Hospital supply departments move linen, meals and sterile goods in wheeled carts, and porters spend much of each shift pushing them. They need a laser-guided driverless vehicle that backs under a waiting cart, lifts it off its castors and carries it away, travelling in either direction. It steers by reflectors on the corridor walls, which it must see over a loaded cart.

It shares corridors, doorways and service lifts with patients and staff. The vinyl floors charge up rolling vehicles. If it stops dead, even with a flat battery, two porters with simple tools must be able to set the cart down and push the vehicle aside.

It is a mid-priced product: hospitals weigh it against wages, but a breakdown in a main corridor costs them more than a somewhat higher price. The maker is a small sheet-metal and machine shop. It cannot pay for press tools or steel moulds at this volume, and cannot machine a frame of this length after welding.

| Need | Target or limit |
|---|---|
| Yearly volume | 50 |
| Cart with its load | 454 kg |
| Opening under the cart | 650 mm wide, 355 mm high |
| Lift above that opening | at least 60 mm |
| Height of a loaded cart | up to 1,700 mm |
| Speed on the level | 2 m/s |
| Ramps | 8%, up to 30 m long; holds there without power |
| Doorways | 2,100 mm high |
| Vehicle length | at most 1,900 mm |
| Turning round | within a 2.8 m circle |
| Vehicle mass | at most 500 kg |
| Running between charges | at least 2 h; charges without staff |
| Safety | ISO 3691-4 |

The designer's answer:

**What has to go under the cart**

The opening is 355 mm high, so everything that enters it ends at 350 mm with the lift down. A stroke of 76 mm brings the top to 426 mm, 71 mm above the opening. The body is 592 mm wide, which leaves 29 mm on each side. Controls and navigation stay outside, in and on a cabinet only 202 mm deep on the nose.

The vehicle weighs 432 kg, so 886 kg rolls. At 2% rolling resistance that takes 174 N, and an 8% ramp adds 693 N. On a wheel of 105 mm radius this is 18 N m on the level and 91 N m on the ramp. With half the vehicle's own weight assumed on the front, the front wheel carries 3.6 kN and each rear wheel 2.5 kN.

**Layouts weighed**

| Question | Chosen | Rejected |
|---|---|---|
| Wheels | One driven, steered front wheel; two fixed rear wheels | Two driven wheels between end castors: with castors 1,200 mm apart, a ramp foot lifts the middle wheels 24 mm (1,200 × 0.08 / 4), so they need springing. Two steered drives double the dearest unit |
| Traction motor | On the wheel's axis | Upright: the plate over the wheel ends at 295 mm, and a 95 mm motor housing on it would reach 390 mm |
| Lift | Four cranks, two cross shafts, one ram | Scissor in the 60 mm over the battery: 700 mm arms start at 4.9°, and the ram needs 4.95 / tan 4.9° = 58 kN. Four screw jacks must be kept in step |
| Battery | Lead-acid, 91 kg | Lithium is lighter but dearer, and the mass limit does not ask for it |

Three wheels always stand on the floor without suspension. With the front wheel turned 90°, the vehicle turns about the middle of its rear axle.

**One wheel that drives and steers**

A 4 N m, 3,640 rpm motor and a 20:1 reducer give 76 N m rated and 190 N m peak at 182 rpm, or 2.0 m/s. The ramp's 91 N m is above the rating, so a sensor in the winding limits it to five minutes. The spring-applied brake gives 10 × 20 = 200 N m at the wheel; standing on the ramp takes 73 N m.

Turning the loaded tyre on the spot takes about 0.8 × 3.6 kN × 70 mm / 4 = 50 N m. The steering gearmotor gives 100 N m at the steering gear, with 190 N m peak. A second pinion turns an absolute encoder.

The wheel carrier stands beside the tyre, so the wheel load pries on its screws: 3.6 kN × 45 / 10 mm over four M10 is 4.1 kN each at rest, and a bend at 0.1 g adds 2.0 kN (0.36 kN × 218 / 10 mm over four). A sealed slewing bearing joins the unit to a 15 mm plate.

The motor leads rise through the bearing's centre to an arm that steers with them, then lie in a flat loop in a trough. Steering rolls the loop from R110 to R83, about seven diameters of the 12 mm motor lead, and does not twist it.

**Lifting four corners with one ram**

Load and deck weigh about 4.95 kN. The 150 mm cranks have their longest lever, 145 mm, at the bottom, so the shafts need 720 N m. The ram works on an 80.5 mm lever there: 8.9 kN, or 71 bar in a 40 mm bore. It gives 11.3 kN at 90 bar, and the relief valve opens at 110 bar. All cranks turn together, so an off-centre load asks no more of the ram.

The rear shaft is sized by bending: 2.24 kN × (215 + 164 mm) = 849 N m, or 135 MPa in 40 mm S355 bar, with the load shared evenly. All of it over the rear cranks would make that 4.47 kN × 215 mm = 961 N m, or 153 MPa. The ram levers are welded on at this very place, so the fatigue life of their welds must be worked out before release. The beam that anchors the ram is estimated at 110 MPa at rated load, still to be tested.

The frame is not machined after welding, so the shafts run in self-aligning pillow blocks with slotted feet. Two posts in cast-iron guides hold the deck in line and stop it at both ends.

**Seeing over the load, and stopping**

A lifted 1,700 mm cart reaches 1,771 mm. An A-shaped mast brings the navigation scanner's hood to 1,955 mm, 184 mm above it. Set screws level the scanner on the finished vehicle.

Safety scanners at nose and tail look through slots 82 to 134 mm above the floor. A stop opens two contactors in series, drops the brake and holds the deck. For a dead vehicle, a pull handle behind the cabinet door frees the brake through a Bowden cable, and a hexagon rod in the tail slot lowers the deck by one turn.

With no more than that, the vehicle would roll only the way its front wheel points. A third pinion on the steering gear therefore ends in a 10 mm hexagon, under a hole in the left deck strip. An emergency stop is pressed first, so that the motor cannot turn the socket, and the cart is rolled off over the tail. A socket on an extension then steers the wheel. Half the empty vehicle's weight on the tyre asks 0.8 × 2.1 kN × 70 mm / 4 = 29.4 N m at the gear, or 29.4 × 18 / 100 = 5.3 N m at the socket, plus the drag of the dead gearmotor. A quarter turn of the wheel takes 1.4 turns. Both strips are cut alike; under the right one's hole the deck is closed.

**Materials and processes for 50 a year**

| Pieces | Material | Process, and what it asks |
|---|---|---|
| Chassis, deck | S235, 3 to 15 mm; roller tracks S355; battery tray DC01, 2 mm | Laser, bend, weld; threads cut before welding |
| Cabinet, door | DC01, 2 mm; roof, floor and feet S235, 4 to 10 mm | Laser, fold, weld |
| Lift shafts, cranks | S355 | Turned bar and laser-cut plate, welded in one jig |
| Steering gear, pinions | 42CrMo4; 16MnCr5, C45 | Hobbed |
| Motor housing | 6061 | Turned; stator and bearing seats in one chucking |
| Guide posts; guides, hand pinion's bush | C45; cast iron | Turned; posts chromed |
| Mast | A356, 6 mm wall | Sand cast on one core; 1.5° draft, ends milled |
| Lead liner, clamps, brake cover | PA12 | Sintered, no mould |
| Loop trough | Stainless 304 | Folded, left bare for the leads to slide on |

Motors, reducers, bearings, rear wheels, the drive tyre, cylinder, pump, scanners and electrics are bought, apart from the interface board and the copper links.

**Assembly and service**

Rear wheels, lift and pump go into the welded chassis from above. The drive unit is built on the bench and comes up from below. Battery, lead loop, cabinet and deck follow. Trunk cables run along both side walls in rubber combs.

With the lift down, two screws free the deck. It lifts off on two eye bolts and opens battery and lift from above. The drives and controllers lie behind the cabinet door, and so do the two screws of the front panel, which is the front scanner's hatch.

**Check against the brief**

| Target | Verdict |
|---|---|
| 454 kg | To be tested at full load. The ram meets it by calculation: 8.9 of 11.3 kN at the worst crank angle |
| Cart opening | Met, but only 5 mm free above; floors under parked carts must be flat |
| Lift 60 mm | Met: 71 mm |
| Cart height 1,700 mm | Met: 184 mm to spare |
| 2 m/s | Met on the level. The speed monitor trips at 0.1 g, so bends under 4.1 m radius (2² / 0.98) are taken slower |
| 8% ramp | Motor and brake torque met by calculation: 30 m takes 30 s even at half speed. Grip isn't shown: climbing asks a friction of 0.87 / 3.6 = 0.24 at the front tyre, and more nose-up, when weight shifts to the rear; that wheel load must be worked out with the tallest cart. At the ramp foot the charging shoes clear by only 3 mm on new tyres, so worn rear tyres must be changed early. The front safety scanner, about 108 mm up, sees the ramp 1.35 m past its foot, so the approach must be slow; that and grip on wet floors are to be tested |
| Doorway 2,100 mm | Met: 2,011 mm |
| Length 1,900 mm | Met: 1,657 mm over the door latch |
| 2.8 m circle | Met by the vehicle itself: 2.5 m; a long cart may sweep more |
| 500 kg | Met: 432 kg |
| 2 h running | To be tested. Half of 3.6 kWh at about 750 W gives 2.4 h |
| Charging without staff | Sprung shoes under the tail, 40 A; to be tested |
| Dead vehicle | To be tested, with the drag of the dead steering gearmotor. By calculation the tyre asks only 5.3 N m at the steering socket, but the cart needs room to roll off over the tail before the socket can go in. The handle needs an estimated 150 N and must be held while the other porter pushes |
| Static charge | Rubber strap to the floor, but in the model it is plain NBR: a conductive grade must be specified; to be tested |
| ISO 3691-4 | To be tested, stopping distance included |
| Price | Not costed |

design.py (build123d, millimetres) builds the pieces and their assembly, and ends with product, the parts list, where each made piece names the folder of its shop programs. Its other words: bodies: what moves as one, the first standing still; joins: how the copies of a body hold; joints: a tree, each at 0 in the pose drawn; holds_by: the pair that keeps a setting, or hand, or load; stops: copies that meet at the end of a range; loops: pins that close a linkage; couples: gears, screws, belts and cables; followers: pushed along until they touch; rolls: how it runs on the floor; cables: drawn only; order: each copy with the way it comes from, and how far; show: about six seconds of the product at work; along: threaded on before the wire is fixed; carries: the load of its use; yearly: how many are made in a year; spec: the ratings, loads, sizes and flows of such a product; drives: what moves each axis; tools: tool points with their payload; unit: two parts of one bought reducer or screw; tolerances: datums, sizes and fits that matter, by piece. Part 1 of 5:

FILE: design.py
"""Hospital cart carrier: a laser-guided vehicle that backs under a cart, lifts it and carries it away.

z is up from the floor, y runs from the front panel to the tail, x across."""

from functools import cache
from math import acos, asin, atan, atan2, cos, degrees, hypot, pi, radians, sin, tan

from build123d import *


# ---- Chassis
HALF, TAIL, CORNER = 290, 1605, 36
BOTTOM, WALL_TOP, SEAM = 28, 305, 323
WALL, PANEL, FLOOR, THIN = 6, 4, 6, 3
EDGE_BREAK = 0.3  # on the cut edges that a hand can meet
LAP_PLAY = 0.6  # in the slots where two ribs or dividers are halved into each other
INSIDE, FLOOR_TOP = HALF - WALL, BOTTOM + FLOOR
END_BOTTOM, NOSE_BEND, NOSE_SLOPE, TAIL_BEND, TAIL_SLOPE = 40, 180, 5, 1456, 10  # the underside rises at both ends, and clears the foot of a 9% ramp
RELIEF, RELIEF_HALF = 10, (215, 200)  # in the tail's lip, between its corners
SLIT, SLIT_PATH, SLIT_WEDGE = 4, [(229, 254), (236, 211)], (244, 225)  # where the nose ends in each side wall; low down it widens to a wedge
SLOT_LOW, SLOT_HIGH, SLOT_REACH = 82, 134, 120  # the safety scanners' slots, front and rear
PENDANT_Z, PENDANT_D, CUP_DEPTH = 226, 40, 22
AXLE_HOLE = 38
WINDOW_Y, WINDOW_Z, WINDOW, READER_EARS = 1490, 200, (88, 30), (-57, 57)
TAIL_LAMP_X, TAIL_Z, TAIL_STOP_X, TAIL_KEY_X = 198, 166, 118, 58
BUTTON_HOLE = 22.5  # IEC 60947-5-1 panel hole
BULKHEAD, BULKHEAD_Y, ANCHOR_Y = 8, 628, 1168  # rear faces of the two cross walls
RAIL_X, RAIL, RAIL_TOP, RAIL_END = 190, 10, 250, 1290
SHELF, SHELF_X, POST, BLOCK_SHELF = 15, 212, 8, 10
BEAM_Z, BEAM, BEAM_DEPTH, BEAM_END = 152, 12, 55, 40  # it takes the ram's thrust to both rails
LANE_X, LANE_LOW, LANE_HIGH = 274, 158, 220  # cable way along each side wall
TRUNK_ZS, COMB, COMB_YS = (168, 180, 194, 208), 8, (190, 400, 624, 820, 1080)  # the trunks' heights, and the combs that carry them
THIN_TRUNK = 4  # three of these lie one above the other in the highest place
NOSE_SHELF_X, NOSE_SHELF_END, FOOT_SCREWS, DRIVER_HOLE = 195, 124, [(222, 28), (222, 108)], 22
NOSE_BAR, NOSE_EAR, NOSE_TAIL = 28, (150, 44), 186  # where the shelf's front bar, its wider ends and its tails along the walls end
FRONT_SCREWS, TAB, PANEL_GAP = [(172, 22), (-172, 22)], (40, 36, 10), 0.5  # the front panel hangs on two screws behind the door
SCAN_BACK, SCAN_WALL, SCAN_TOP = 119, 4, 188
SCAN_SCREWS = [(x, z) for x in (-36, 36) for z in (142, 176)]
SCAN_PLATE, SCAN_PLATE_SCREWS = (144, 58, 4), [(x, z) for x in (-62, 62) for z in (142, 176)]  # the front scanner's plate is screwed on from the front
SPEAKER_X, SPEAKER_Z, SPEAKER_EARS = -145, 180, (-44, 44)

# ---- Wheels
REAR_Y, REAR_D, REAR_W, TRACK, WHEELBASE = 1190, 250, 50, 464, 813
DRIVE_Y, DRIVE_D, DRIVE_W, RIM_D = REAR_Y - WHEELBASE, 210, 70, 160
TYRE_PRESS = 0.09  # the tyre's band is sold 0.3 under the rim and stretches as it is pressed on; it is drawn stretched
REAR_Z, DRIVE_Z = REAR_D / 2, DRIVE_D / 2
REAR_IN, REAR_OUT = (TRACK - REAR_W) / 2, (TRACK + REAR_W) / 2
BOSS_LENGTH, WASHER = 22, 5

# ---- Steering
MODULE, GEAR_TEETH, PINION_TEETH, BACKLASH, STEER_REDUCTION = 3, 100, 18, 0.15, 64
CENTRES = MODULE * (GEAR_TEETH + PINION_TEETH) / 2
GEAR_Z, GEAR, RECESS, PINION_FACE, WAY = 218, 20, 2, 24, (90, 46)
RING_OD, RING_ID, RING_RACE, RING_H, RING_OUTER_PCD, RING_INNER_PCD = 240, 115, 178, 36, 217, 139
GEAR_R, RING_SEAT = MODULE * (GEAR_TEETH + 2) / 2, RING_OD + 0.1
PLATE_Z, PLATE, PLATE_FRONT = 280, 15, 225
PLATE_TOP = PLATE_Z + PLATE
PLATE_SCREWS = [(side * 263, y) for side in (1, -1) for y in (295, 395, 495, 595)]
MOTOR_ANGLE, ENCODER_ANGLE, GRIP_X = 135, 45, -248
BRACKET_Z, BRACKET, PILLAR_R = 200, 12, 50
DOG_R, DOG_ANGLE, STEER_RANGE, STOP_ANGLE = 135, -90, 90, 101
HAND_ANGLE, HAND_Z, HAND_FACE, HAND_HEX, HAND_HOLE = 9, GEAR_Z + 2, 16, (10, 15), 17  # the pinion that steers a dead vehicle: its hexagon's width and length, and the socket's way through the deck; the angle puts it on a gap of the gear
GUARD_D, GUARD_PCD = 100, 109
DOWEL_SLIP, DOWEL_SLOT, RING_DOWEL_DEPTH = 8.03, (10, 3), 12  # for ISO 2338 dowels of 8: the hole that slips over one, the length and corners of a slot as wide, and their seats in the slewing bearing
DOWEL_POSITION = 0.03  # gear and carrier are reamed through the same bushed jig
RUN_Z, RUN_X, BRIDGE, BRIDGE_YS = PLATE_TOP + 5.5, 44, (306, 12, 13), (245, 618)  # the battery leads come onto the drive plate at RUN_X; two bridges hold them down
CUP_PCD, CUP_HEIGHT, CUP_FLOOR, ENCODER_PCD = 63, 24, 4, 30

# ---- The leads of the steered unit
# They rise through a liner in the gear and are clamped on an arm that steers with it. From there a loop of 635 lies flat in a trough, up to a fixed clamp:
# steering only rolls it, from R110 straight ahead to R83 at full lock, about 7 diameters of the motor lead, and twists nothing.
# That clamp holds the leads outside the arm's swing, and another on the front bridge holds them under the notch in the deck's lip.
LOOP_LEADS = {"brake": (-16, 5), "encoder": (-11, 5), "motor": (0, 12), "release": (11, 5)}  # how far each lies outside the motor lead, and its diameter
LOOP_START, LOOP_X, LOOP_BACK, RISER_X, TURN_X = (6, -64), 125, 174, 32, -62  # from the steering axis
TURN_ANGLE, LOOP_CLAMP_Y = 15, DRIVE_Y - 15  # the leads slant back from the riser, which widens their turn to the arm; the clamp at the loop's fixed end
LEAD_CLAMP, LEAD_CLAMP_SCREWS, SQUEEZE = (12, 8), (-25, 20), 0.4  # a clamp half: length along the leads and height; its screws, measured like the leads
BRIDGE_SCREWS = [side * (LOOP_X + x) for side in (-1, 1) for x in LEAD_CLAMP_SCREWS]
TROUGH, TROUGH_T, TROUGH_FRONT, TROUGH_Z = (312, 398, 21), 1.5, 232, PLATE_TOP + BRIDGE[2]
TROUGH_SCREWS = [(x, BRIDGE_YS[0]) for x in BRIDGE_SCREWS] + [(x, BRIDGE_YS[1]) for x in BRIDGE_SCREWS[1::2]]  # the first two also close the front clamp
TROUGH_NUTS, CLINCH_HOLE = [(-LOOP_X - x, LOOP_CLAMP_Y) for x in LEAD_CLAMP_SCREWS], 6.4  # clinch nuts M5
ARM_POSTS, ARM_POST, LEAD_ARM = [(15, -32), (-15, -32)], 75, 4
ARM_Z = GEAR_Z + GEAR - RECESS + ARM_POST
NOTCH_Z, NOTCH_R, LINER, LINER_PLAY, LINER_RAMP = 184, 8, 2.5, 0.3, (41, 206)  # the carrier's notch; the liner's wall, and the foot of its 45 degree ramp over the tyre

# ---- Traction unit, from the wheel's middle along its axis
TRACTION_REDUCTION = 20
WEB, CARRIER_X, CARRIER = 12, 45, 20
HOUSING_X, HOUSING, MOTOR_D, STATOR_D, FLANGE = CARRIER_X + CARRIER, 95, 126, 110, 8
STATOR_SEAT, STATOR_PIN = STATOR_D + 0.15, (4, 10)  # a bond line of 0.075 for epoxy that is cured at 120 C, so the housing shrinks onto it; the pin keys the stack
SHIELD_X, SHIELD, SPIGOT = HOUSING_X + HOUSING, 12, 4
BRAKE_X, BRAKE, COVER = SHIELD_X + SHIELD, 34, 56
STACK_X, STACK, PLUG_X = 94, 44, 146
SUN_FLOOR, SHAFT_GAP = 23, 1.5  # the floor of the reducer's input bore, and the room before the motor shaft, which takes up the carrier's thickness as rolled
SHAFT_X = SUN_FLOOR + SHAFT_GAP
HUB_PCD, REDUCER_PCD, FLANGE_PCD, SHIELD_PCD, BRAKE_PCD, COVER_PCD, PILOT_D = 63, 102, 138, 118, 78, 111, 80
CARRIER_SCREWS, CARRIER_DOWELS = (-72, -36, 36, 72), (-54, 54)
GEAR_DOWELS = [(CARRIER_X + CARRIER / 2, y) for y in CARRIER_DOWELS]
KEY, KEY_LENGTH, KEYS_X = 5, 20, (37, 187)
WAVE = 1  # room for the wave spring behind the floating bearing
LEAD_ANGLES, LEAD_ZS, COVER_PAD = (150, 125), (23, BRAKE + 8), 5  # where the brake's and the encoder's leads leave the cover
RELEASE_ANGLE, RELEASE_Z, RELEASE_R, RELEASE_PULL = 30, 28, 82, 10  # the brake's release lever: its direction, its pivot, and the radius and travel of its wire
RELEASE_TAB, FERRULE = (89, 14, 3), 12  # the brake's abutment for the Bowden cable

# ---- Deck
DECK_HALF, DECK_FRONT, DECK_END, DECK_TOP, DECK, SKIRT, SKIRT_H, LIP = 296, 208, 1623, 416, 4, 3, 133, 64  # lowered, its strips pass 5 under a cart opening of 355
DECK_UNDER, STROKE = DECK_TOP - DECK, 76
STRIP_X, STRIP_W, STRIP, STRIP_FRONT, STRIP_END = 162, 105, 10, 218, 1608
SENSOR_Y, SENSOR_Z, GROMMET_Z = 1400, 396, 400
CART_SENSOR = (-132, 1235)  # senses the cart's magnet through the strip
RIB, RIB_H, RIB_X, RIB_YS, PAD = 6, 24, 161, (640, 980, 1290), 12
POST_HOLE = 20  # over each post's screw
EYE_Y = 28  # from the posts to the threads for two eye bolts, at the deck's centre of mass
SPLITTER_Y, SPLITTER_SCREWS = 1434, (-14, 14)

# ---- Lift linkage
SHAFT_YS, SHAFT_Z, SHAFT_D, ARM, RAM_STROKE = (190, 1405), 270, 40, 150, 50
CRANK_X, CRANK, ROLLER_D, ROLLER_X = 196, 12, 35, 186
ROLLER_Z = DECK_UNDER - PAD - ROLLER_D / 2
ARM_UP, ARM_DOWN = (degrees(asin((ROLLER_Z - SHAFT_Z - drop) / ARM)) for drop in (0, STROKE))
SWING = ARM_UP - ARM_DOWN
LEVER = RAM_STROKE / 2 / sin(radians(SWING / 2))
ARM_END = (ARM * cos(radians(ARM_UP)), ROLLER_Z - SHAFT_Z)
LEVER_END = (RAM_STROKE / 2, -LEVER * cos(radians(SWING / 2)))
PIN_Z, ROD_X, ROD_D, ROD_END, ROD_GRIP, ROD_THREAD = SHAFT_Z + LEVER_END[1], 182, 12, 50, 18, 35
ROD_LENGTH = SHAFT_YS[1] - SHAFT_YS[0] - 2 * (ROD_END - ROD_GRIP)
BLOCK_X, BLOCK, BLOCK_H, BLOCK_FOOT, BLOCK_LENGTH, BLOCK_SCREW = 233, 38, 36.5, 16, 140, 52.5  # pillow block UCP205
JOURNAL, INSERT_BACK, INSERT_FRONT, INSERT_SCREW = 25, 14.3, 19.8, 14.8  # its inner ring, from the middle of the balls
LUG_X, LUG, RAM_Y = 13, 10, 1202
RAM_LENGTH = SHAFT_YS[1] + LEVER_END[0] - RAM_Y
GUIDE_X, GUIDE_Y, GUIDE_UP, GUIDE_DOWN, GUIDE_PCD = 242, 900, 30, 45, 60
KEY_PIN, KEY_PIN_R, KEY_PIN_Z, POST_KEYWAY = (6, 10), 12.5, 20, (7, 12)  # a pin in each guide keeps its post from turning; the keyway's width, and its floor from the axis
POST_HEAD = DECK_UNDER - PAD - STROKE - RAIL_TOP - GUIDE_UP
POST_SHANK = STROKE + GUIDE_UP + GUIDE_DOWN
ROLLER_WASHER = 6
PUMP, PUMP_FEET, MOUNT = (112, 1320), [(x, y) for x in (-59, 59) for y in (-50, 50)], 15
NEEDLE, NEEDLE_STEM, NEEDLE_PIN = (56, 25, 70), (6, 22), (3, 15)  # the pack's manual lowering screw: its place, its stem, and the cross pin in that
LOWERING_ROD, LOWERING_START, LOWERING_HOLE = (10, 150), 6, 16  # a hexagon rod brings it into the rear scanner's slot, outside the scanner's field
LOWERING = (PUMP[0] + NEEDLE[0], FLOOR_TOP + MOUNT + NEEDLE[2])
VANE_X, VANE_Z, FLAG, SWITCH_GAP, SWITCH_LEAD = -60, 290, 20, 2, 2  # each switch meets an edge of the flag 2 before the stroke ends, and is set there in its slot
SWITCH_X, SWITCH_Y, SWITCH_FEET = -84, ANCHOR_Y + 21, (40, 64)
SWITCH_ZS = (VANE_Z - STROKE + SWITCH_LEAD, VANE_Z + FLAG - SWITCH_LEAD)
HOSE_R, HOSE_END, NIPPLE, PIPE_PITCH = 75, 55, (13.16, 10), 25.4 / 19  # the hose's bends, its rigid ends, and the G1/4 nipples

# ---- Battery and the rear bay
CELL, CELL_X, CELL_YS, TERMINAL, TRAY, CLAMP, CLAMP_PAD = (166, 258, 210), 86, (762, 1026), 108, 2, 6, 5
CELL_TOP = FLOOR_TOP + TRAY + CELL[2]
TRAY_Y, TRAY_SIZE = sum(CELL_YS) / 2, (346, 530, 40)  # each pocket is 4 larger than its block
COLLECTOR_Y, COLLECTOR_FEET = DRIVE_Y + 1008, [(x, y) for x in (-28, 28) for y in (-59, 59)]
JUNCTION, JUNCTION_FEET = (-100, 1290), (-70, 70)
JUNCTION_PORTS = [(x, y) for x in (-17, 17) for y in range(-50, 51, 20)]

# ---- Cabinet
SKIN, CAB_D, CAB_TOP, KNEE, SLOPE, ROOF, FOOT = 2, 202, 1046, 861, 22.5, 6, 10
DOOR_W, DOOR_H, DOOR_Z, DOOR_OUT, DOOR_RIM, GASKET = 498, 490, 589, 28, 14, 6
COLLAR_X, COLLAR_W, COLLAR_H, COLLAR = 15, 446, 470, 22
HINGE, HINGE_ZS, HINGE_SCREW_X, HINGE_SCREWS, DOOR_SWING = (-243, -22), (449, 729), -221, (-24, 24), 113
LATCH_X, LATCH_Z, LATCH, CAM = 200, 608, (36, 84), 4
BEZEL, BEZEL_S, BEZEL_T, SCREEN_X, SCREEN = (238, 144), 105, 3, 28, (136, 100)
BEZEL_STUDS = [(x, y) for x in (-112, 112) for y in (-65, 65)]
SCREEN_STUDS = [(SCREEN_X + x, y) for x in (-40, 40) for y in (-58, 58)]
START_BUTTON, DATA_SOCKET, PILOT_LAMP, PANEL_KEY = [(-78, y) for y in (39, 15, -4, -45)]
DATA_SLOT, DATA_EARS = (22, 7), (-17, 17)
DEVICE_STUDS = SCREEN_STUDS + [(DATA_SOCKET[0] + x, DATA_SOCKET[1]) for x in DATA_EARS]
MAST_Y, STOP_X, SOFT_STOP_Z, ANTENNA_X, BEACON_SCREWS = 140, 246, 972, 98, (-45, 45)
STANDOFFS, STANDOFF = [(x, z) for x in (-185, 185) for z in (482, 790)], 12
CAB_FLOOR, ENTRY_Y, ENTRY_H, ENTRY_END, ENTRY_SEAT = SEAM + FOOT + PANEL, 46, 17, 16, 3
ENTRY_WINDOWS = {"Middle entry": 30, "Left entry": 18, "Right entry": 18}  # their widths: the largest plug is 22 in the middle one and 16 in the others
ENTRIES = {  # the frames that seal the cabinet's floor round its leads: the place and diameter of each
    "Middle entry": [(x, ENTRY_Y, d) for x, d in ((-CELL_X, 10), (-64, 5), (-44, 6), (38, 12), (56, 5), (70, 5), (CELL_X, 10), (106, 5), (126, 6))],
    "Left entry": [(LANE_X, y, d) for y, d in ((58, 6), (72, 6), (86, 6), (96, 4), (103, 4), (110, 4))],
    "Right entry": [(-LANE_X, y, d) for y, d in ((60, 7), (76, 7), (92, 8), (108, 8))],
}
CHARGE_SOCKET, CHARGE_FEET = (190, 84), (-33, 33)
HANDLE, HANDLE_FEET, HANDLE_HOLE = (-160, 62), (-17, 17), 12  # the brake release behind the door
HANDLE_PULL = 16  # the handle travels further than the brake's lever, by what the Bowden cable gives under the pull

# ---- Mast
MAST_H, MAST_FOOT, MAST_TOP, MAST_WALL, DRAFT = 745, (187, 58), (60, 40), 6, 1.5  # half sizes at the feet and the top
LEG_IN, ARCH_Z, ARCH_R, BULGE, MAST_END = 159, 657, 46, 13, 15
MAST_LEAN = degrees(atan((MAST_FOOT[0] - MAST_TOP[0]) / MAST_H))
MAST_BOLTS = [(x, y) for x in (-171, 171) for y in (-40, 40)]
HEAD_BOLTS = [(x, y) for x in (-38, 38) for y in (-22, 22)]
LEG_HOLE_X, LEG_HOLE, HEAD_HOLE, LAMP_HOLE = 166, (18, 48), 40, 20
LAMP_ZS, LAMP, LENS, LAMP_SCREWS = (448, 584), (30, 108, 18), 82, (-46, 46)
HEAD_Z, HOOD_D, HOOD_H, HOOD, HOOD_EDGE, HEAD_PLATE, HEIGHT = CAB_TOP + MAST_H, 155, 164, 3, 5, 10, 2011
NAV_GAP, NAV_JACKS = 3, [(-30, 49), (30, 49), (0, -49)]  # the scanner stands on three set screws, which level it by 0.9 degrees each way
NAV_SCREWS = [(x, y) for x in (-16, 16) for y in (-49, 49)]  # they pull it down on these, and lock the setting
HOOD_MOUTH = 110  # room for the scanner to tilt
HOOD_SKIRT, HOOD_SCREWS = 152, [(x, y) for y in (-62.5, 62.5) for x in (-36, 36)]

# ---- Backplate
BACKPLATE, BACKPLATE_Z, BACKPLATE_T = (396, 442), 589, 5
BACKPLATE_Y = CAB_D - STANDOFF - BACKPLATE_T
PLUG, FUSE_WAYS = 14, (60, 30, 0, -30, -60)  # converter, steering drive, pump, charge collector, stop relay
UNITS = {  # middle on the backplate, size, plugs (across, up, diameter)
    "Traction drive": ((90, 428), (150, 100, 50), [(-10, 28, 18), (-50, 28, 18), (-52, -22, 22), (-20, -22, 12), (5, -22, 12), (30, -22, 12), (55, -22, 12)]),
    "Steering drive": ((-85, 420), (120, 80, 36), [(35, 20, 12), (-35, 20, 12), (-38, -18, 16), (0, -18, 12), (40, -18, 12), (0, 20, 12)]),
    "Converter": ((105, 655), (160, 90, 38), [(20, -25, 10), (-20, -25, 10), (-50, 10, 12), (50, 20, 10)]),
    "Fuse block": ((-84, 481), (184, 34, 28), [(x + dx, 0, 9) for x in FUSE_WAYS for dx in (9.5, -9.5)]),
    "Computer": ((-80, 762), (180, 80, 50), [(x, y, 12) for y in (-16, 16) for x in (-54, -18, 18, 54)]),
}
DIN_RAIL, DIN_LENGTH, DIN_SCREWS = (96, 762), 164, (-67, 67)
MODULES = {
    "Safety controller": ((50, 762), (68, 84, 66), [(x, y, 10) for y in range(-30, 31, 15) for x in (-22, 0, 22)]),
    "Stop relay": ((108, 762), (45, 84, 66), [(x, y, 10) for y in (-26, 0, 26) for x in (-11, 11)]),
    "Radio": ((154, 762), (44, 84, 66), [(-10, 26, 8), (10, 26, 8), (0, -24, 12)]),
}
SAFETY_PLUGS = ["steering enable", "second contactor", "first contactor", "board", "traction enable", "motor encoder", "steering encoder", "tail key", "stop relay",
                "pilot lamp", "front scanner", "rear scanner", "right stop", "key", "left stop"]
RELAY_PLUGS = ["brake", "plus", "minus", "valve", "control", "tail key"]
POWER_Z, POWER_PITCH, POWER_STUD, POWER_EAR, POWER_H, LINK = 548, 54, 20, 39, 52, 3
POWER_XS = [160 - i * POWER_PITCH for i in range(7)]  # isolator, fuse, two main contactors, pump and charge contactors, minus block
SHROUD, SHROUD_T, SHROUD_POST, SHROUD_SLOT, KNOB_D = (384, 96, 68), 2, 75, 11, 40  # a clear cover over the power row; no opening in it takes a 12 mm finger
SHROUD_POSTS = [(POWER_XS[i] - POWER_PITCH / 2, POWER_Z + z) for i in (0, 5) for z in (-POWER_EAR, POWER_EAR)]
SHROUD_WAYS = {1: (1.5, 2.5, 3.5, 4.5, 5, 6), -1: (0, 1, 2, 2.5, 3, 4.5, 5, 6)}  # its upper and lower slots for leads, counted along the row from the isolator
RESISTOR, RESISTOR_FEET, RESISTOR_PINS, RESISTOR_H = (-5, 418), (-33, 33), (16, -16), 16
BOARD_AT, BOARD, BOARD_SPACER = (-95, 655), (170, 100, 1.6), 10
BOARD_HOLES = [(side * x, end * y) for x, y in ((80, 45), (27, 24)) for side in (-1, 1) for end in (-1, 1)]
BOARD_PLUGS = {
    **{name: (-63 + 18 * i, 42) for i, name in enumerate(["right stop", "right lamps", "computer", "start", "beacon", "safety", "left lamps", "left stop"])},
    **{name: (-60 + 24 * i, -42) for i, name in enumerate(["rear", "speaker", "charge", "pump", "drives", "supply"])},
}

PITCH = {3: 0.5, 4: 0.7, 5: 0.8, 6: 1, 8: 1.25, 10: 1.5, 12: 1.75, 16: 2}
CLEAR = {3: 3.4, 4: 4.5, 5: 5.5, 6: 6.6, 8: 9, 10: 11, 12: 13.5}
X, Y, Z = Vector(1, 0, 0), Vector(0, 1, 0), Vector(0, 0, 1)
BASE, LOW = (Align.CENTER, Align.CENTER, Align.MIN), (Align.CENTER, Align.CENTER, Align.MAX)
CUT = Mode.SUBTRACT


# ---- Shared features
def at(x, y, z, up=Z, along=None):
    """A place whose z axis points along up, and whose x axis along along."""
    return Location(Plane((x, y, z), x_dir=along or (Y if abs(up.X) > 0.9 else X), z_dir=up))


def polar(r, angle):
    return r * cos(radians(angle)), r * sin(radians(angle))


def circle_of(pcd, count, start=0):
    return [polar(pcd / 2, start + 360 * i / count) for i in range(count)]


def span(x0, y0, x1, y1, r=0, mode=Mode.ADD):
    """A rectangle from corner to corner, in the open sketch."""
    with Locations(((x0 + x1) / 2, (y0 + y1) / 2)):
        if r:
            RectangleRounded(abs(x1 - x0), abs(y1 - y0), r, mode=mode)
        else:
            Rectangle(abs(x1 - x0), abs(y1 - y0), mode=mode)


def holes(d, spots):
    """Round holes in the open sketch."""
    with Locations(*spots):
        Circle(d / 2, mode=CUT)


def outline(*corners):
    """A face through corners (x, y), or (x, y, radius) where the corner is rounded."""
    with BuildSketch() as sketch:
        points = [c[:2] for c in corners]
        turn = sum(a[0] * b[1] - a[1] * b[0] for a, b in zip(points, points[1:] + points[:1]))
        Polygon(*(points if turn > 0 else points[::-1]), align=None)
        for c in corners:
            if len(c) > 2:
                fillet(sketch.vertices().sort_by_distance((*c[:2], 0))[0], c[2])
    return sketch.sketch


def chamfered(profile):
    """The corners of a turned piece's half section; (r, z, c) is a corner with a chamfer c."""
    points = []
    for before, here, after in zip(profile[-1:] + profile[:-1], profile, profile[1:] + profile[:1]):
        for other in (before, after) if len(here) > 2 else (here,):
            share = here[2] / hypot(other[0] - here[0], other[1] - here[1]) if other is not here else 0
            points.append((here[0] + (other[0] - here[0]) * share, here[1] + (other[1] - here[1]) * share))
    return points


def half_section(profile):
    return Plane.XZ * outline(*chamfered(profile))


def tube(bore, d, length, c=0.5):
    return [(bore / 2, 0, c), (d / 2, 0, c), (d / 2, length, c), (bore / 2, length, c)]


def point_depth(d):
    return d / 2 / tan(radians(59))


def tap_drill(d):
    return round(d - PITCH[d] + 0.01, 1)


def blind_thread(d, depth):
    """The room of a blind tapped hole, from z = 0 down: the thread, then three pitches of drilled hole and the drill's point."""
    core, floor = tap_drill(d), depth + 3 * PITCH[d]
    with BuildPart() as room:
        revolve(half_section([(0, 0), (d / 2, 0), (d / 2, -depth), (core / 2, -depth), (core / 2, -floor), (0, -floor - point_depth(core))]), Axis.Z)
    return room.part


def dowel_hole(d, depth):
    """The room of a blind reamed hole, from z = 0 down."""
    with BuildPart() as room:
        revolve(half_section([(0, 0), (d / 2, 0), (d / 2, -depth), (d / 2 - 0.1, -depth), (d / 2 - 0.1, -depth - 0.5), (0, -depth - 0.5 - point_depth(d - 0.2))]), Axis.Z)
    return room.part


def sink(d):
    """Diameter of the countersink for an ISO 10642 screw."""
    return round(2.24 * d + 0.05, 1)


def countersinks(d, spots):
    with Locations(*spots):
        CounterSinkHole(CLEAR[d] / 2, sink(d) / 2, counter_sink_angle=90)


def dressed(blank, t, free=lambda middle: True, open_holes=()):
    """A blank of sheet t with its cut edges broken: those whose middle is free of a seam, and the rims of the open holes, given by diameter."""
    with BuildPart() as piece:
        add(blank)
        normals = {}
        for face in piece.faces():
            for edge in face.edges():
                normals.setdefault(edge, []).append(face.normal_at(edge @ 0.5))
        square = [edge for edge, sides in normals.items() if abs(sides[0].dot(sides[-1])) < 0.01 and abs(edge.length - t) > 0.01]
        chamfer([edge for edge in square if (round(2 * edge.radius, 1) in open_holes if edge.is_closed else free(edge @ 0.5))], EDGE_BREAK)
    return piece.part


def teeth(count):
    """The outline of a spur wheel, a tooth on +x."""
    pitch_r = MODULE * count / 2
    base_r, tip_r, root_r = pitch_r * cos(radians(20)), pitch_r + MODULE, pitch_r - 1.25 * MODULE
    involute = lambda r: degrees(tan(a := acos(min(base_r / r, 1))) - a)
    half = lambda r: degrees((pi * MODULE / 2 - BACKLASH) / 2 / pitch_r) + involute(pitch_r) - involute(r)
    low = max(base_r, root_r)
    radii = [low + (tip_r - low) * (i / 4) ** 1.5 for i in range(5)]
    edges = []
    for i in range(count):
        a, step = 360 * i / count, 360 / count
        for side in (-1, 1):
            edges.append(Edge.make_spline([Vector(*polar(r, a + side * half(r))) for r in radii]))
            if low > root_r:
                edges.append(Edge.make_line(polar(root_r, a + side * half(low)), polar(low, a + side * half(low))))
        edges.append(Edge.make_three_point_arc(polar(tip_r, a - half(tip_r)), polar(tip_r, a), polar(tip_r, a + half(tip_r))))
        edges.append(Edge.make_three_point_arc(polar(root_r, a + half(low)), polar(root_r, a + step / 2), polar(root_r, a + step - half(low))))
    return Face(Wire(edges))


def hull(*circles):
    """The outline round circles (x, y, r), given anticlockwise."""
    ways = [atan2(b[1] - a[1], b[0] - a[0]) - acos((a[2] - b[2]) / hypot(b[0] - a[0], b[1] - a[1])) for a, b in zip(circles, circles[1:] + circles[:1])]
    on = lambda c, a: (c[0] + c[2] * cos(a), c[1] + c[2] * sin(a))
    edges = []
    for c, after, came, goes in zip(circles, circles[1:] + circles[:1], ways[-1:] + ways[:-1], ways):
        edges += [Edge.make_three_point_arc(on(c, came), on(c, came + (goes - came) % (2 * pi) / 2), on(c, goes)), Edge.make_line(on(c, goes), on(after, goes))]
    return Face(Wire(edges))


# ---- Chassis weldment
NOSE = Plane((0, NOSE_BEND, 0), x_dir=X, z_dir=Z.rotate(Axis.X, -NOSE_SLOPE))  # the undersides of the floor's rising ends
STERN = Plane((0, TAIL_BEND, 0), x_dir=X, z_dir=Z.rotate(Axis.X, TAIL_SLOPE))
NOSE_RISE = (NOSE_BEND - SCAN_BACK + FLOOR * tan(radians(NOSE_SLOPE / 2))) * tan(radians(NOSE_SLOPE))  # the floor is this much higher under both scanner walls


def floor_blank():
    ends = [(PANEL, (NOSE_BEND - PANEL) * tan(radians(NOSE_SLOPE))), (TAIL - PANEL, (TAIL - PANEL - TAIL_BEND) * tan(radians(TAIL_SLOPE)))]
    tops = [(y + FLOOR * plane.z_dir.Y, z + FLOOR * plane.z_dir.Z) for (y, z), plane in zip(ends, (NOSE, STERN))]
    inner = [NOSE_BEND + FLOOR * tan(radians(NOSE_SLOPE / 2)), TAIL_BEND - FLOOR * tan(radians(TAIL_SLOPE / 2))]
    section = outline(ends[0], (NOSE_BEND, 0, 2 * FLOOR), (TAIL_BEND, 0, 2 * FLOOR), ends[1], tops[1], (inner[1], FLOOR, FLOOR), (inner[0], FLOOR, FLOOR), tops[0])
    with BuildPart() as floor:
        extrude(Plane.YZ * section, INSIDE, both=True)
        fillet(floor.edges().filter_by(lambda edge: abs(edge.length - FLOOR) < 0.01), CORNER - PANEL)
        with BuildSketch():
            span(-240, DRIVE_Y - GEAR_R - 12, 240, DRIVE_Y + 235, 120)  # the drive unit goes in through here
            for side in (1, -1):
                span(side * (REAR_IN - 3), REAR_Y - 98, side * (REAR_OUT + 4), REAR_Y + 98, 6)
            span(-41, COLLECTOR_Y - 50, 41, COLLECTOR_Y + 50, 4)
            with Locations(*around(PUMP, PUMP_FEET), *around((0, COLLECTOR_Y), COLLECTOR_FEET)):
                Circle(6 / 2)
            with Locations(*[(JUNCTION[0], JUNCTION[1] + y) for y in JUNCTION_FEET], (GRIP_X, steer_spot(MOTOR_ANGLE)[1])):
                Circle(5 / 2)
        extrude(amount=FLOOR, mode=CUT)
        with BuildSketch(NOSE):  # the driver's ways to the cabinet's screws
            with Locations(*[(side * x, (y - NOSE_BEND) / cos(radians(NOSE_SLOPE))) for side in (1, -1) for x, y in FOOT_SCREWS]):
                Circle(DRIVER_HOLE / 2)
        extrude(amount=FLOOR, mode=CUT)
        with BuildSketch(STERN):  # the earthing strap's slot
            span(SPEAKER_X - 16, 21, SPEAKER_X + 16, 30, 2)
        extrude(amount=FLOOR, mode=CUT)
    return floor.part


def make_floor():
    return dressed(floor_blank(), FLOOR, open_holes=[DRIVER_HOLE])


def wall_blank(window):
    with BuildPart() as wall:
        with BuildSketch():
            (knee_y, knee_z), (end_y, end_z) = SLIT_PATH
            slit = [(CAB_D + SLIT, WALL_TOP), (knee_y + SLIT / 2, knee_z), (*SLIT_WEDGE, 4), (end_y + SLIT / 2, end_z, 1.5), (end_y - SLIT / 2, end_z, 1.5), (knee_y - SLIT / 2, knee_z), (CAB_D, WALL_TOP)]
            add(outline((CORNER, END_BOTTOM), (NOSE_BEND, BOTTOM), (TAIL_BEND, BOTTOM), (TAIL - CORNER, END_BOTTOM), (TAIL - CORNER, WALL_TOP), *slit, (CAB_D, SEAM), (CORNER, SEAM)))
            with Locations(*[(y, (SLOT_LOW + SLOT_HIGH) / 2) for y in (0, TAIL)]):
                SlotOverall(2 * SLOT_REACH, SLOT_HIGH - SLOT_LOW, mode=CUT)
            holes(AXLE_HOLE, [(REAR_Y, REAR_Z)])
            if window:
                with Locations((WINDOW_Y, WINDOW_Z)):
                    RectangleRounded(*WINDOW, 3, mode=CUT)
        extrude(amount=WALL)
    return wall.part


def side_wall(window):
    return dressed(wall_blank(window), WALL, lambda middle: CORNER + 1 < middle.X < TAIL - CORNER - 1, [AXLE_HOLE])


def make_left_wall():
    return side_wall(window=False)


def make_right_wall():
    return side_wall(window=True)


def make_reader_pad():
    with BuildPart() as pad:
        with BuildSketch():
            RectangleRounded(132, 44, 6)
            RectangleRounded(*WINDOW, 3, mode=CUT)
            holes(5, [(x, 0) for x in READER_EARS])
        extrude(amount=WALL)
    return pad.part


def wrap(t, depth):
    """The section of a front with its two round corners, and of its sides back to depth."""
    with BuildSketch() as section:
        span(-HALF, 0, HALF, 2 * CAB_D, CORNER)
        span(t - HALF, t, HALF - t, 2 * CAB_D - t, CORNER - t, CUT)
        span(-HALF, depth, HALF, 2 * CAB_D, mode=CUT)
    return section.sketch


def dressed_wrap(blank):
    """Its ends stay square, and butt on the side walls."""
    return dressed(blank, PANEL, lambda middle: middle.Y < CORNER - 1)


def guard_lip_blank():
    with BuildPart() as lip:
        extrude(wrap(PANEL, CORNER), SLOT_LOW - END_BOTTOM, dir=Z)
    return lip.part


def make_guard_lip():
    return dressed_wrap(guard_lip_blank())


def tail_lip_blank():
    low, high = RELIEF_HALF
    with BuildPart() as lip:
        add(guard_lip_blank())
        extrude(Plane.XZ * outline((-low, 0), (low, 0), (high, RELIEF), (-high, RELIEF)), PANEL, dir=Y, mode=CUT)
    return lip.part


def make_tail_lip():
    return dressed_wrap(tail_lip_blank())


def front_panel_blank():
    """The front scanner's hatch. Its ends butt on the side walls, which take the knocks."""
    with BuildPart() as panel:
        extrude(wrap(PANEL, CORNER), SEAM - PANEL_GAP - SLOT_HIGH, dir=Z)
        with BuildSketch(Plane.XZ):
            with Locations((0, PENDANT_Z - SLOT_HIGH)):
                Circle(PENDANT_D / 2)
        extrude(amount=-PANEL, mode=CUT)
    return panel.part


def make_front_panel():
    return dressed(front_panel_blank(), PANEL, open_holes=[PENDANT_D])


def make_panel_tab():
    w, depth, t = TAB
    with BuildPart() as tab:
        with BuildSketch():
            add(outline((-w / 2, 0), (w / 2, 0), (w / 2, depth, 8), (-w / 2, depth, 8)))
            holes(8, [(0, FRONT_SCREWS[0][1] - PANEL)])
        extrude(amount=t)
    return tab.part


def tail_panel_blank():
    with BuildPart() as panel:
        extrude(wrap(PANEL, CORNER), WALL_TOP - SLOT_HIGH, dir=Z)
        with BuildSketch(Plane.XZ):
            z = TAIL_Z - SLOT_HIGH
            with Locations((-TAIL_STOP_X, z), (-TAIL_KEY_X, z)):
                Circle(BUTTON_HOLE / 2)
            with Locations((-TAIL_LAMP_X, z), (TAIL_LAMP_X, z)):
                Circle(LAMP_HOLE / 2)
                with Locations(*[(x, 0) for x in LAMP_SCREWS]):
                    Circle(3 / 2)
        extrude(amount=-PANEL, mode=CUT)
    return panel.part


def make_tail_panel():
    return dressed_wrap(tail_panel_blank())


SOCKET_CUP = [(BUTTON_HOLE / 2, 0, 0.3), (24, 0, 0.5), (24, CUP_DEPTH), (PENDANT_D / 2, CUP_DEPTH), (PENDANT_D / 2, 3), (BUTTON_HOLE / 2, 3)]


def make_socket_cup():
    with BuildPart() as cup:
        revolve(half_section(SOCKET_CUP), Axis.Z)
    return cup.part


def make_scanner_wall():
    with BuildPart() as wall:
        with BuildSketch():
            add(outline((-INSIDE, FLOOR_TOP + NOSE_RISE), (INSIDE, FLOOR_TOP + NOSE_RISE), (INSIDE, 150), (190, 150, 10), (190, 238, 10), (-190, 238, 10), (-190, 150, 10), (-INSIDE, 150)))
            with Locations(*SCAN_SCREWS):
                SlotOverall(9, CLEAR[5], rotation=90, mode=CUT)
            for side in (1, -1):
                span(side * 56, 196, side * 104, 230, 8, CUT)
            holes(4, [(SPEAKER_X, SPEAKER_Z + z) for z in SPEAKER_EARS])
            holes(5, SCAN_PLATE_SCREWS)
            holes(LOWERING_HOLE, [LOWERING])
        extrude(amount=SCAN_WALL)
    return wall.part


def make_scanner_plate():
    w, h, t = SCAN_PLATE
    with BuildPart() as plate:
        with BuildSketch():
            span(-w / 2, SCAN_TOP - h, w / 2, SCAN_TOP, 4)
            with Locations(*SCAN_PLATE_SCREWS):
                SlotOverall(9, CLEAR[5], rotation=90, mode=CUT)
        extrude(amount=t)
        countersinks(5, [at(x, z, 0, -Z) for x, z in SCAN_SCREWS])
    return plate.part


def make_bulkhead():
    with BuildPart() as wall:
        with BuildSketch():
            span(-INSIDE, FLOOR_TOP, INSIDE, PLATE_Z)
            span(-130, 80, 130, 230, 30, CUT)
            for side in (1, -1):
                span(side * (ROD_X - 12), PIN_Z - 18, side * (ROD_X + 8), PLATE_Z + 20, 8, CUT)
                span(side * (LANE_X - 12), LANE_LOW, side * (INSIDE + 10), LANE_HIGH, 6, CUT)
        extrude(amount=BULKHEAD)
    return wall.part


def make_anchor_wall():
    with BuildPart() as wall:
        with BuildSketch():
            span(-RAIL_X, FLOOR_TOP, RAIL_X, RAIL_TOP)
            for side in (1, -1):
                span(side * (ROD_X - 12), PIN_Z - 18, side * (RAIL_X + 20), RAIL_TOP + 20, 8, CUT)
        extrude(amount=BULKHEAD)
    return wall.part


def make_rail():
    with BuildPart() as rail:
        with BuildSketch():
            add(outline((BULKHEAD_Y, FLOOR_TOP), (RAIL_END, FLOOR_TOP), (RAIL_END, 140, 20), (REAR_Y, RAIL_TOP, 20), (BULKHEAD_Y, RAIL_TOP)))
            for y in (670, 895):
                span(y, 75, y + 190, 205, 30, CUT)
            holes(30.3, [(REAR_Y, REAR_Z)])
        extrude(amount=RAIL)
        with Locations(*[at(y, RAIL_TOP, RAIL / 2, Y) for y in CELL_YS]):
            add(blind_thread(6, 14), mode=CUT)
    return rail.part


AXLE_BOSS = tube(36.3, 60, BOSS_LENGTH, 1)


def make_axle_boss():
    with BuildPart() as boss:
        revolve(half_section(AXLE_BOSS), Axis.Z)
    return boss.part


def make_anchor_beam():
    """It lies behind the anchor wall from rail to rail; the ram's lugs are halved into it."""
    half = [(RAIL_X, 0), (RAIL_X, BEAM_END), (70, BEAM_END, 20), (45, BEAM_DEPTH, 10)]
    with BuildPart() as beam:
        with BuildSketch():
            add(outline(*half, *[(-x, *rest) for x, *rest in half[::-1]]))
            for side in (1, -1):
                span(side * (LUG_X - 0.15), BEAM_END, side * (LUG_X + LUG + 0.15), BEAM_DEPTH, mode=CUT)
            holes(6, [(SWITCH_X - x, SWITCH_Y - ANCHOR_Y) for x in SWITCH_FEET])
        extrude(amount=BEAM)
    return beam.part


def make_ram_lug():
    back = ANCHOR_Y + BEAM_DEPTH
    with BuildPart() as lug:
        with BuildSketch():
            add(outline((ANCHOR_Y, FLOOR_TOP), (back + 17, FLOOR_TOP), (back + 17, BEAM_Z, 10), (back, BEAM_Z + BEAM), (back, PIN_Z + 22, 15), (ANCHOR_Y, PIN_Z + 22)))
            span(ANCHOR_Y, BEAM_Z - 0.15, ANCHOR_Y + BEAM_END, BEAM_Z + BEAM + 0.15, mode=CUT)
            holes(16, [(RAM_Y, PIN_Z)])
        extrude(amount=LUG)
    return lug.part


def make_block_shelf():
    half = BLOCK_LENGTH / 2
    with BuildPart() as shelf:
        with BuildSketch():
            add(outline((SHELF_X, -half, 2), (INSIDE, -half), (INSIDE, half), (SHELF_X, half, 2)))
            holes(10, [(BLOCK_X, y) for y in (-BLOCK_SCREW, BLOCK_SCREW)])
        extrude(amount=BLOCK_SHELF)
    return shelf.part


def make_shelf_post():
    with BuildPart() as post:
        with BuildSketch():
            span(SHELF_X, FLOOR_TOP, INSIDE, SHAFT_Z - BLOCK_H - BLOCK_SHELF)
            span(LANE_X - 12, LANE_LOW, INSIDE + 10, LANE_HIGH + 20, 6, CUT)
        extrude(amount=POST)
    return post.part


def make_guide_shelf():
    with BuildPart() as shelf:
        with BuildSketch():
            Rectangle(INSIDE - RAIL_X - RAIL, 100)
            holes(46, [(0, 0)])
            holes(6, circle_of(GUIDE_PCD, 4, 45))
        extrude(amount=SHELF)
    return shelf.part


def make_ledge():
    with BuildPart() as ledge:
        with BuildSketch():
            add(outline((244, 270, 5), (INSIDE, 270), (INSIDE, BULKHEAD_Y - BULKHEAD), (244, BULKHEAD_Y - BULKHEAD)))
            holes(10, [spot for spot in PLATE_SCREWS if spot[0] > 0])
        extrude(amount=SHELF)
    return ledge.part


def make_nose_shelf():
    """It carries the cabinet, and ties the side walls together behind the front panel."""
    (ear_x, ear_y), front, tail_x = NOSE_EAR, PANEL + PANEL_GAP, LANE_X - 12
    half = [(INSIDE, front, CORNER - front), (INSIDE, NOSE_TAIL), (tail_x, NOSE_TAIL, 4), (tail_x, NOSE_SHELF_END, 8), (NOSE_SHELF_X, NOSE_SHELF_END, 8), (NOSE_SHELF_X, ear_y, 8), (ear_x, ear_y, 6), (ear_x, NOSE_BAR, 6)]
    with BuildPart() as shelf:
        with BuildSketch():
            add(outline(*half, *[(-x, *rest) for x, *rest in half[::-1]]))
            for side in (1, -1):
                span(side * (LANE_X - 14), 50, side * (INSIDE + 10), 116, 6, CUT)
                holes(CLEAR[8], [(side * x, y) for x, y in FOOT_SCREWS])
            holes(CLEAR[8], FRONT_SCREWS)
        extrude(amount=SHELF)
    return shelf.part


def make_cable_comb():
    """It lines the cable way; each trunk is pushed in through its slit."""
    x, low, high = LANE_X - 11.7, LANE_LOW + 0.3, LANE_HIGH - 0.3
    with BuildPart() as comb:
        with BuildSketch():
            add(outline((x, low, 6), (INSIDE, low), (INSIDE, high), (x, high, 6)))
            for z in TRUNK_ZS:
                holes(8.2, [(LANE_X, z)])
                span(x - 1, z - 2, LANE_X, z + 2, mode=CUT)
            with Locations((LANE_X, TRUNK_ZS[-1])):
                SlotCenterToCenter(THIN_TRUNK, 8.2, rotation=90, mode=CUT)
        extrude(amount=COMB)
    return comb.part


# ---- Rear wheels
AXLE_SEAT = REAR_OUT - RAIL_X - 1
AXLE_LENGTH, AXLE_THREAD = INSIDE - 1 - RAIL_X - 1, 24
REAR_AXLE = [(0, 0), (15, 0, 1), (15, AXLE_SEAT), (18, AXLE_SEAT, 0.5), (18, AXLE_LENGTH, 1), (0, AXLE_LENGTH)]
INNER_SPACER = tube(30.2, 38, REAR_IN - RAIL_X - RAIL)
BEARING_SPACER = tube(30.2, 38, REAR_W - 2 * 16)


def make_rear_axle():
    with BuildPart() as axle:
        revolve(half_section(REAR_AXLE), Axis.Z)
        with Locations(at(0, 0, 0, -Z), at(0, 0, AXLE_LENGTH)):  # the outer thread takes a puller
            add(blind_thread(12, AXLE_THREAD), mode=CUT)
    return axle.part


def make_inner_spacer():
    with BuildPart() as spacer:
        revolve(half_section(INNER_SPACER), Axis.Z)
    return spacer.part


def make_bearing_spacer():
    with BuildPart() as spacer:
        revolve(half_section(BEARING_SPACER), Axis.Z)
    return spacer.part


def make_end_washer():
    with BuildPart() as washer:
        with BuildSketch():
            Circle(20)
            holes(CLEAR[12], [(0, 0)])
        extrude(amount=WASHER)
    return washer.part


# ---- Steering
def steer_spot(angle, r=CENTRES):
    x, y = polar(r, angle)
    return x, DRIVE_Y + y


def around(centre, spots):
    return [(centre[0] + x, centre[1] + y) for x, y in spots]


PILLARS = [polar(PILLAR_R, MOTOR_ANGLE + a) for a in (-90, 0, 90)]
RING_DOWELS = circle_of(RING_INNER_PCD, 2, 90)
RING_HOLE, RING_SLOT = around((0, DRIVE_Y), RING_DOWELS)  # the hole beside the pinions places the bearing; the slot only clocks it, and takes up the error in the dowels' distance
STOP_PINS = [steer_spot(DOG_ANGLE + side * STOP_ANGLE, DOG_R) for side in (1, -1)]
HAND_SPOT = steer_spot(HAND_ANGLE)
CUP_SCREWS = around(steer_spot(ENCODER_ANGLE), circle_of(CUP_PCD, 3))


def drive_plate_blank():
    half = [(CRANK_X - 32, PLATE_FRONT, 10), (CRANK_X - 32, 378, 10), (238, 378, 10), (238, 270, 8), (INSIDE - 8, 270, 8), (INSIDE - 8, BULKHEAD_Y, 8)]
    with BuildPart() as plate:
        with BuildSketch():
            add(outline(*half, *[(-x, y, r) for x, y, r in half[::-1]]))
            holes(GUARD_D + 0.4, [(0, DRIVE_Y)])
            holes(44, [steer_spot(ENCODER_ANGLE)])
            holes(CLEAR[10], PLATE_SCREWS + around((0, DRIVE_Y), circle_of(RING_INNER_PCD, 8, 22.5)))
            holes(DOWEL_SLIP, [RING_HOLE])
            holes(12, STOP_PINS)
            holes(22, [HAND_SPOT])
            holes(3, around((0, DRIVE_Y), circle_of(GUARD_PCD, 2)))
            holes(5, TROUGH_SCREWS)
        extrude(amount=PLATE)
        countersinks(8, [(*spot, PLATE) for spot in around(steer_spot(MOTOR_ANGLE), PILLARS)])
        countersinks(4, [(*spot, PLATE) for spot in CUP_SCREWS])
    return plate.part


def make_drive_plate():
    with BuildPart() as plate:
        add(drive_plate_blank())
        with BuildSketch():
            with Locations(RING_SLOT):
                RectangleRounded(DOWEL_SLIP, *DOWEL_SLOT)
        extrude(amount=PLATE, mode=CUT)
    return plate.part


STOP_PIN_LENGTH = 50
STOP_PIN = [(0, 0), (11.8 / 2, 0, 1), (11.8 / 2, STOP_PIN_LENGTH - PLATE - 1), (12.03 / 2, STOP_PIN_LENGTH - PLATE), (12.03 / 2, STOP_PIN_LENGTH),
            (8, STOP_PIN_LENGTH), (8, STOP_PIN_LENGTH + 2, 0.5), (0, STOP_PIN_LENGTH + 2)]


def make_stop_pin():
    with BuildPart() as pin:
        revolve(half_section(STOP_PIN), Axis.Z)
    return pin.part

def make_cable_bridge():
    """It holds the battery leads and the steering encoder's lead down on the drive plate, and carries the trough above them."""
    length, t, height = BRIDGE
    notches = [(steer_spot(ENCODER_ANGLE)[0], 5)] + [(side * x, 10) for x in (RUN_X, CELL_X) for side in (1, -1)]
    with BuildPart() as bridge:
        with BuildSketch():
            add(outline((-length / 2, 0), (length / 2, 0), (length / 2, height, 3), (-length / 2, height, 3)))
            for x, d in notches:
                with Locations((x, 0)):
                    SlotCenterToCenter(2 * (RUN_Z - PLATE_TOP), d + 0.2, rotation=90, mode=CUT)
        extrude(amount=t)
        with Locations(*[at(x, height, t / 2, Y) for x in BRIDGE_SCREWS]):
            Hole(CLEAR[5] / 2)
    return bridge.part


def make_loop_trough():
    """The loop slides on its bright floor; it is open toward the front."""
    (width, length, depth), t = TROUGH, TROUGH_T
    half, back = width / 2, TROUGH_FRONT + length
    sides = outline((-half, depth), (-half, 0, 2 * t), (half, 0, 2 * t), (half, depth), (half - t, depth), (half - t, t, t), (t - half, t, t), (t - half, depth))
    rear = outline((TROUGH_FRONT, 0), (back, 0, 2 * t), (back, depth), (back - t, depth), (back - t, t, t), (TROUGH_FRONT, t))
    with BuildPart() as trough:
        extrude(Plane.XZ.offset(-TROUGH_FRONT) * sides, length - 2 * t - 0.5, dir=Y)
        extrude(Plane.YZ * rear, half - 2 * t - 0.5, both=True)
        with BuildSketch():
            with Locations((0, DRIVE_Y)):
                Circle(GUARD_D / 2)
            with Locations(*TROUGH_SCREWS):
                Circle(CLEAR[5] / 2)
            with Locations(*TROUGH_NUTS):
                Circle(CLINCH_HOLE / 2)
        extrude(amount=t, mode=CUT)
    return trough.part


def make_trough_nut():
    """A clinch nut M5, pressed in from below."""
    d, height, shank = 8.7, 2, 0.9
    return make_round((5 / 2, -shank), (CLINCH_HOLE / 2, -shank), (CLINCH_HOLE / 2, 0), (d / 2, 0), (d / 2, height), (5 / 2, height))


def make_lead_clamp():
    """One half; its origin lies on the motor lead. The grooves are narrower than the leads, and flare at both ends."""
    (length, height), (inner, outer) = LEAD_CLAMP, LEAD_CLAMP_SCREWS
    (brake, thin), (encoder, _), *single = LOOP_LEADS.values()
    with BuildPart() as clamp:
        with BuildSketch():
            span(inner - 5, -length / 2, outer + 5, length / 2, 2)
            holes(CLEAR[5], [(x, 0) for x in LEAD_CLAMP_SCREWS])
        extrude(amount=height)
        for x, d, width in [((brake + encoder) / 2, thin, encoder - brake), *[(x, d, 0) for x, d in single]]:
            for y, more in ((-length / 2, 1.2), (2 - length / 2, -SQUEEZE), (length / 2 - 2, -SQUEEZE), (length / 2, 1.2)):
                with BuildSketch(at(x, y, 0, -Y)):
                    SlotCenterToCenter(width, d + more) if width else Circle((d + more) / 2)
            loft(ruled=True, mode=CUT)
    return clamp.part


ARM_CLAMP = (LOOP_START[0] - LEAD_CLAMP[0] / 2, LOOP_START[1])


def make_lead_arm():
    (post_x, post_y), (x, y) = ARM_POSTS[0], ARM_CLAMP
    edge, tip = LEAD_CLAMP[0] / 2 + 2, y - LEAD_CLAMP_SCREWS[1] - 6
    half = [(edge, tip, 3), (edge, post_y - 21, 10), (post_x + 7, post_y - 7, 6), (post_x + 7, post_y + 7, 6)]
    with BuildPart() as arm:
        with BuildSketch():
            add(outline(*half, *[(-u, v, r) for u, v, r in half[::-1]]))
            holes(CLEAR[6], ARM_POSTS)
            holes(5, [(x, y - across) for across in LEAD_CLAMP_SCREWS])
        extrude(amount=LEAD_ARM)
    return arm.part


def make_lead_liner():
    """It lies in the carrier's notch with its flange behind the carrier, and the gear comes down over its collar. Its ramp shields the leads from the tyre."""
    (x, z), mouth, top = LINER_RAMP, HOUSING_X + 7, GEAR_Z + GEAR
    with BuildPart() as body:
        with BuildSketch(Plane.YZ.offset(x - top + z)):
            half, low, r = WAY[1] / 2 - LINER_PLAY, NOTCH_Z + LINER_PLAY, NOTCH_R - LINER_PLAY
            add(outline((-half, low, r), (half, low, r), (half, GEAR_Z), (-half, GEAR_Z)))
        extrude(amount=mouth - x + top - z)
        with BuildSketch(Plane.YZ.offset(HOUSING_X + LINER_PLAY)):
            span(-half - 2 * LINER, low, half + 2 * LINER, GEAR_Z, LINER)
        extrude(amount=LINER)
        extrude(Pos(0, 0, GEAR_Z) * gear_way(LINER_PLAY), GEAR)
        extrude(Plane.XZ * outline((x, NOTCH_Z), (mouth, NOTCH_Z), (mouth, top), (x - top + z, top), (x, z)), WAY[1], both=True, mode=Mode.INTERSECT)
    with BuildPart() as way:
        with BuildSketch(Plane.YZ):
            half, low, r = half - LINER, low + LINER, r - LINER
            add(outline((-half, low, r), (half, low, r), (half, GEAR_Z - LINER), (-half, GEAR_Z - LINER)))
        extrude(amount=mouth)
        extrude(Pos(0, 0, GEAR_Z - LINER) * gear_way(LINER_PLAY + LINER), GEAR + LINER)
        split(bisect_by=Plane((x, 0, z), z_dir=X + Z).offset(LINER))
    with BuildPart() as liner:
        add(body.part)
        add(way.part, mode=CUT)
    return liner.part


GUARD_RING = [(45, -PLATE, 1.5), (GUARD_D / 2, -PLATE, 1), (GUARD_D / 2, 0), (59, 0), (59, 4, 0.5), (45, 4, 2)]


def make_guard_ring():
    with BuildPart() as ring:
        revolve(half_section(GUARD_RING), Axis.Z)
        with Locations(*circle_of(GUARD_PCD, 2)):
            Hole(CLEAR[3] / 2)
    return ring.part


def gear_way(inset=0):
    """The cables' way through the steering gear."""
    with BuildSketch() as way:
        with Locations(((WAY[0] - WAY[1]) / 2, 0)):
            SlotOverall(*[size - 2 * inset for size in WAY])
    return way.sketch


def make_steering_gear():
    with BuildPart() as gear:
        with BuildSketch():
            add(teeth(GEAR_TEETH))
            add(gear_way(), mode=CUT)
            holes(10, circle_of(RING_OUTER_PCD, 8, 22.5))
            holes(12, [polar(DOG_R, DOG_ANGLE)])
            holes(6, ARM_POSTS)
            holes(DOWEL_SLIP, GEAR_DOWELS)
        extrude(amount=GEAR)
        with Locations((0, 0, GEAR - RECESS)):
            Cylinder(RING_SEAT / 2, RECESS, align=BASE, mode=CUT)
        countersinks(10, [(CARRIER_X + CARRIER / 2, y, GEAR - RECESS) for y in CARRIER_SCREWS])
    return gear.part


PINION_R = MODULE * (PINION_TEETH + 2) / 2
PINION_BORE = 20
STEERING_PINION = tube(PINION_BORE, 2 * PINION_R, PINION_FACE)
PINION_KEYWAY = (6, 12.8)  # DIN 6885 for a 20 mm shaft: width, and depth from the axis
ENCODER_BORE, ENCODER_FACE, ENCODER_HUB = 10, 14, 32
ENCODER_PINION = [(ENCODER_BORE / 2, 0, 0.5), (PINION_R, 0, 0.5), (PINION_R, ENCODER_FACE, 0.5), (15, ENCODER_FACE), (15, ENCODER_HUB, 0.5), (ENCODER_BORE / 2, ENCODER_HUB, 0.5)]
SET_SCREW_Z = 24


def make_steering_pinion():
    with BuildPart() as pinion:
        revolve(half_section(STEERING_PINION), Axis.Z)
        extrude(teeth(PINION_TEETH), PINION_FACE, dir=Z, mode=Mode.INTERSECT)
        Box(PINION_KEYWAY[1], PINION_KEYWAY[0], PINION_FACE, align=(Align.MIN, Align.CENTER, Align.MIN), mode=CUT)
    return pinion.part


def make_encoder_pinion():
    with BuildPart() as pinion:
        revolve(half_section(ENCODER_PINION), Axis.Z)
        extrude(teeth(PINION_TEETH), ENCODER_HUB, dir=Z, mode=Mode.INTERSECT)
        with Locations(at(0, 0, SET_SCREW_Z, -X)):
            Cylinder(4 / 2, 20, align=BASE, mode=CUT)
    return pinion.part


HAND_GROOVE = PLATE_TOP + 0.2 - HAND_Z  # for a DIN 6799 clip, which hangs the pinion on its bush
HAND_NECK = HAND_GROOVE + 5
HAND_PINION = [(0, 0), (PINION_R, 0, 0.5), (PINION_R, HAND_FACE, 0.5), (8, HAND_FACE), (8, HAND_GROOVE), (6, HAND_GROOVE), (6, HAND_GROOVE + 1.35), (8, HAND_GROOVE + 1.35), (8, HAND_NECK, 0.5), (0, HAND_NECK)]
BUSH_LENGTH = PLATE_TOP - HAND_Z - HAND_FACE - 1
HAND_BUSH = [(8.05, 0, 0.5), (14, 0, 0.5), (14, BUSH_LENGTH - PLATE), (22.03 / 2, BUSH_LENGTH - PLATE), (22.03 / 2, BUSH_LENGTH, 0.5), (8.05, BUSH_LENGTH, 0.5)]


def make_hand_pinion():
    """A 10 mm socket turns its upper end, through the deck."""
    across, length = HAND_HEX
    with BuildPart() as pinion:
        revolve(half_section(HAND_PINION), Axis.Z)
        extrude(teeth(PINION_TEETH), HAND_NECK, dir=Z, mode=Mode.INTERSECT)
        with BuildSketch(Plane.XY.offset(HAND_NECK)):
            RegularPolygon(across / 2, 6, major_radius=False)
        extrude(amount=length)
    return pinion.part


def make_hand_bush():
    with BuildPart() as bush:
        revolve(half_section(HAND_BUSH), Axis.Z)
    return bush.part


def make_pinion_washer():
    with BuildPart() as washer:
        with BuildSketch():
            Circle(15)
            holes(CLEAR[6], [(0, 0)])
        extrude(amount=THIN)
    return washer.part


def make_steering_bracket():
    with BuildPart() as bracket:
        with BuildSketch():
            add(hull(*[(x, y, 11) for x, y in PILLARS], (*polar(3, MOTOR_ANGLE + 180), 46)))
            holes(50.3, [(0, 0)])
            holes(CLEAR[8], PILLARS)
        extrude(amount=BRACKET)
        countersinks(5, [(*spot, BRACKET) for spot in circle_of(66, 4)])
    return bracket.part


PILLAR_LENGTH, PILLAR_THREAD = PLATE_Z - BRACKET_Z - BRACKET, 18
PILLAR = [(0, 0), (9, 0, 0.5), (9, PILLAR_LENGTH, 0.5), (0, PILLAR_LENGTH)]


def make_pillar():
    with BuildPart() as pillar:
        revolve(half_section(PILLAR), Axis.Z)
        with Locations(at(0, 0, 0, -Z), at(0, 0, PILLAR_LENGTH)):
            add(blind_thread(8, PILLAR_THREAD), mode=CUT)
    return pillar.part


ENCODER_CUP = [(10.05, 0, 0.3), (24, 0, 0.5), (24, CUP_HEIGHT - 8), (37, CUP_HEIGHT - 8, 0.5), (37, CUP_HEIGHT, 0.5), (21, CUP_HEIGHT, 0.5), (21, CUP_FLOOR), (10.05, CUP_FLOOR, 0.3)]


def make_encoder_cup():
    with BuildPart() as cup:
        revolve(half_section(ENCODER_CUP), Axis.Z)
        with Locations(*circle_of(CUP_PCD, 3)):
            Hole(4 / 2)
        countersinks(3, [at(*spot, 0, -Z) for spot in circle_of(ENCODER_PCD, 3)])
    return cup.part


# ---- Traction unit
CARRIER_TOP = GEAR_Z - DRIVE_Z


def carrier_outline(top=CARRIER_TOP):
    with BuildSketch() as sketch:
        Circle(77)
        add(outline((-77, 0), (77, 0), (88, CARRIER_TOP - 30), (88, top), (-88, top), (-88, CARRIER_TOP - 30)))
        span(-WAY[1] / 2, NOTCH_Z - DRIVE_Z, WAY[1] / 2, CARRIER_TOP + 20, NOTCH_R, CUT)
    return sketch.sketch
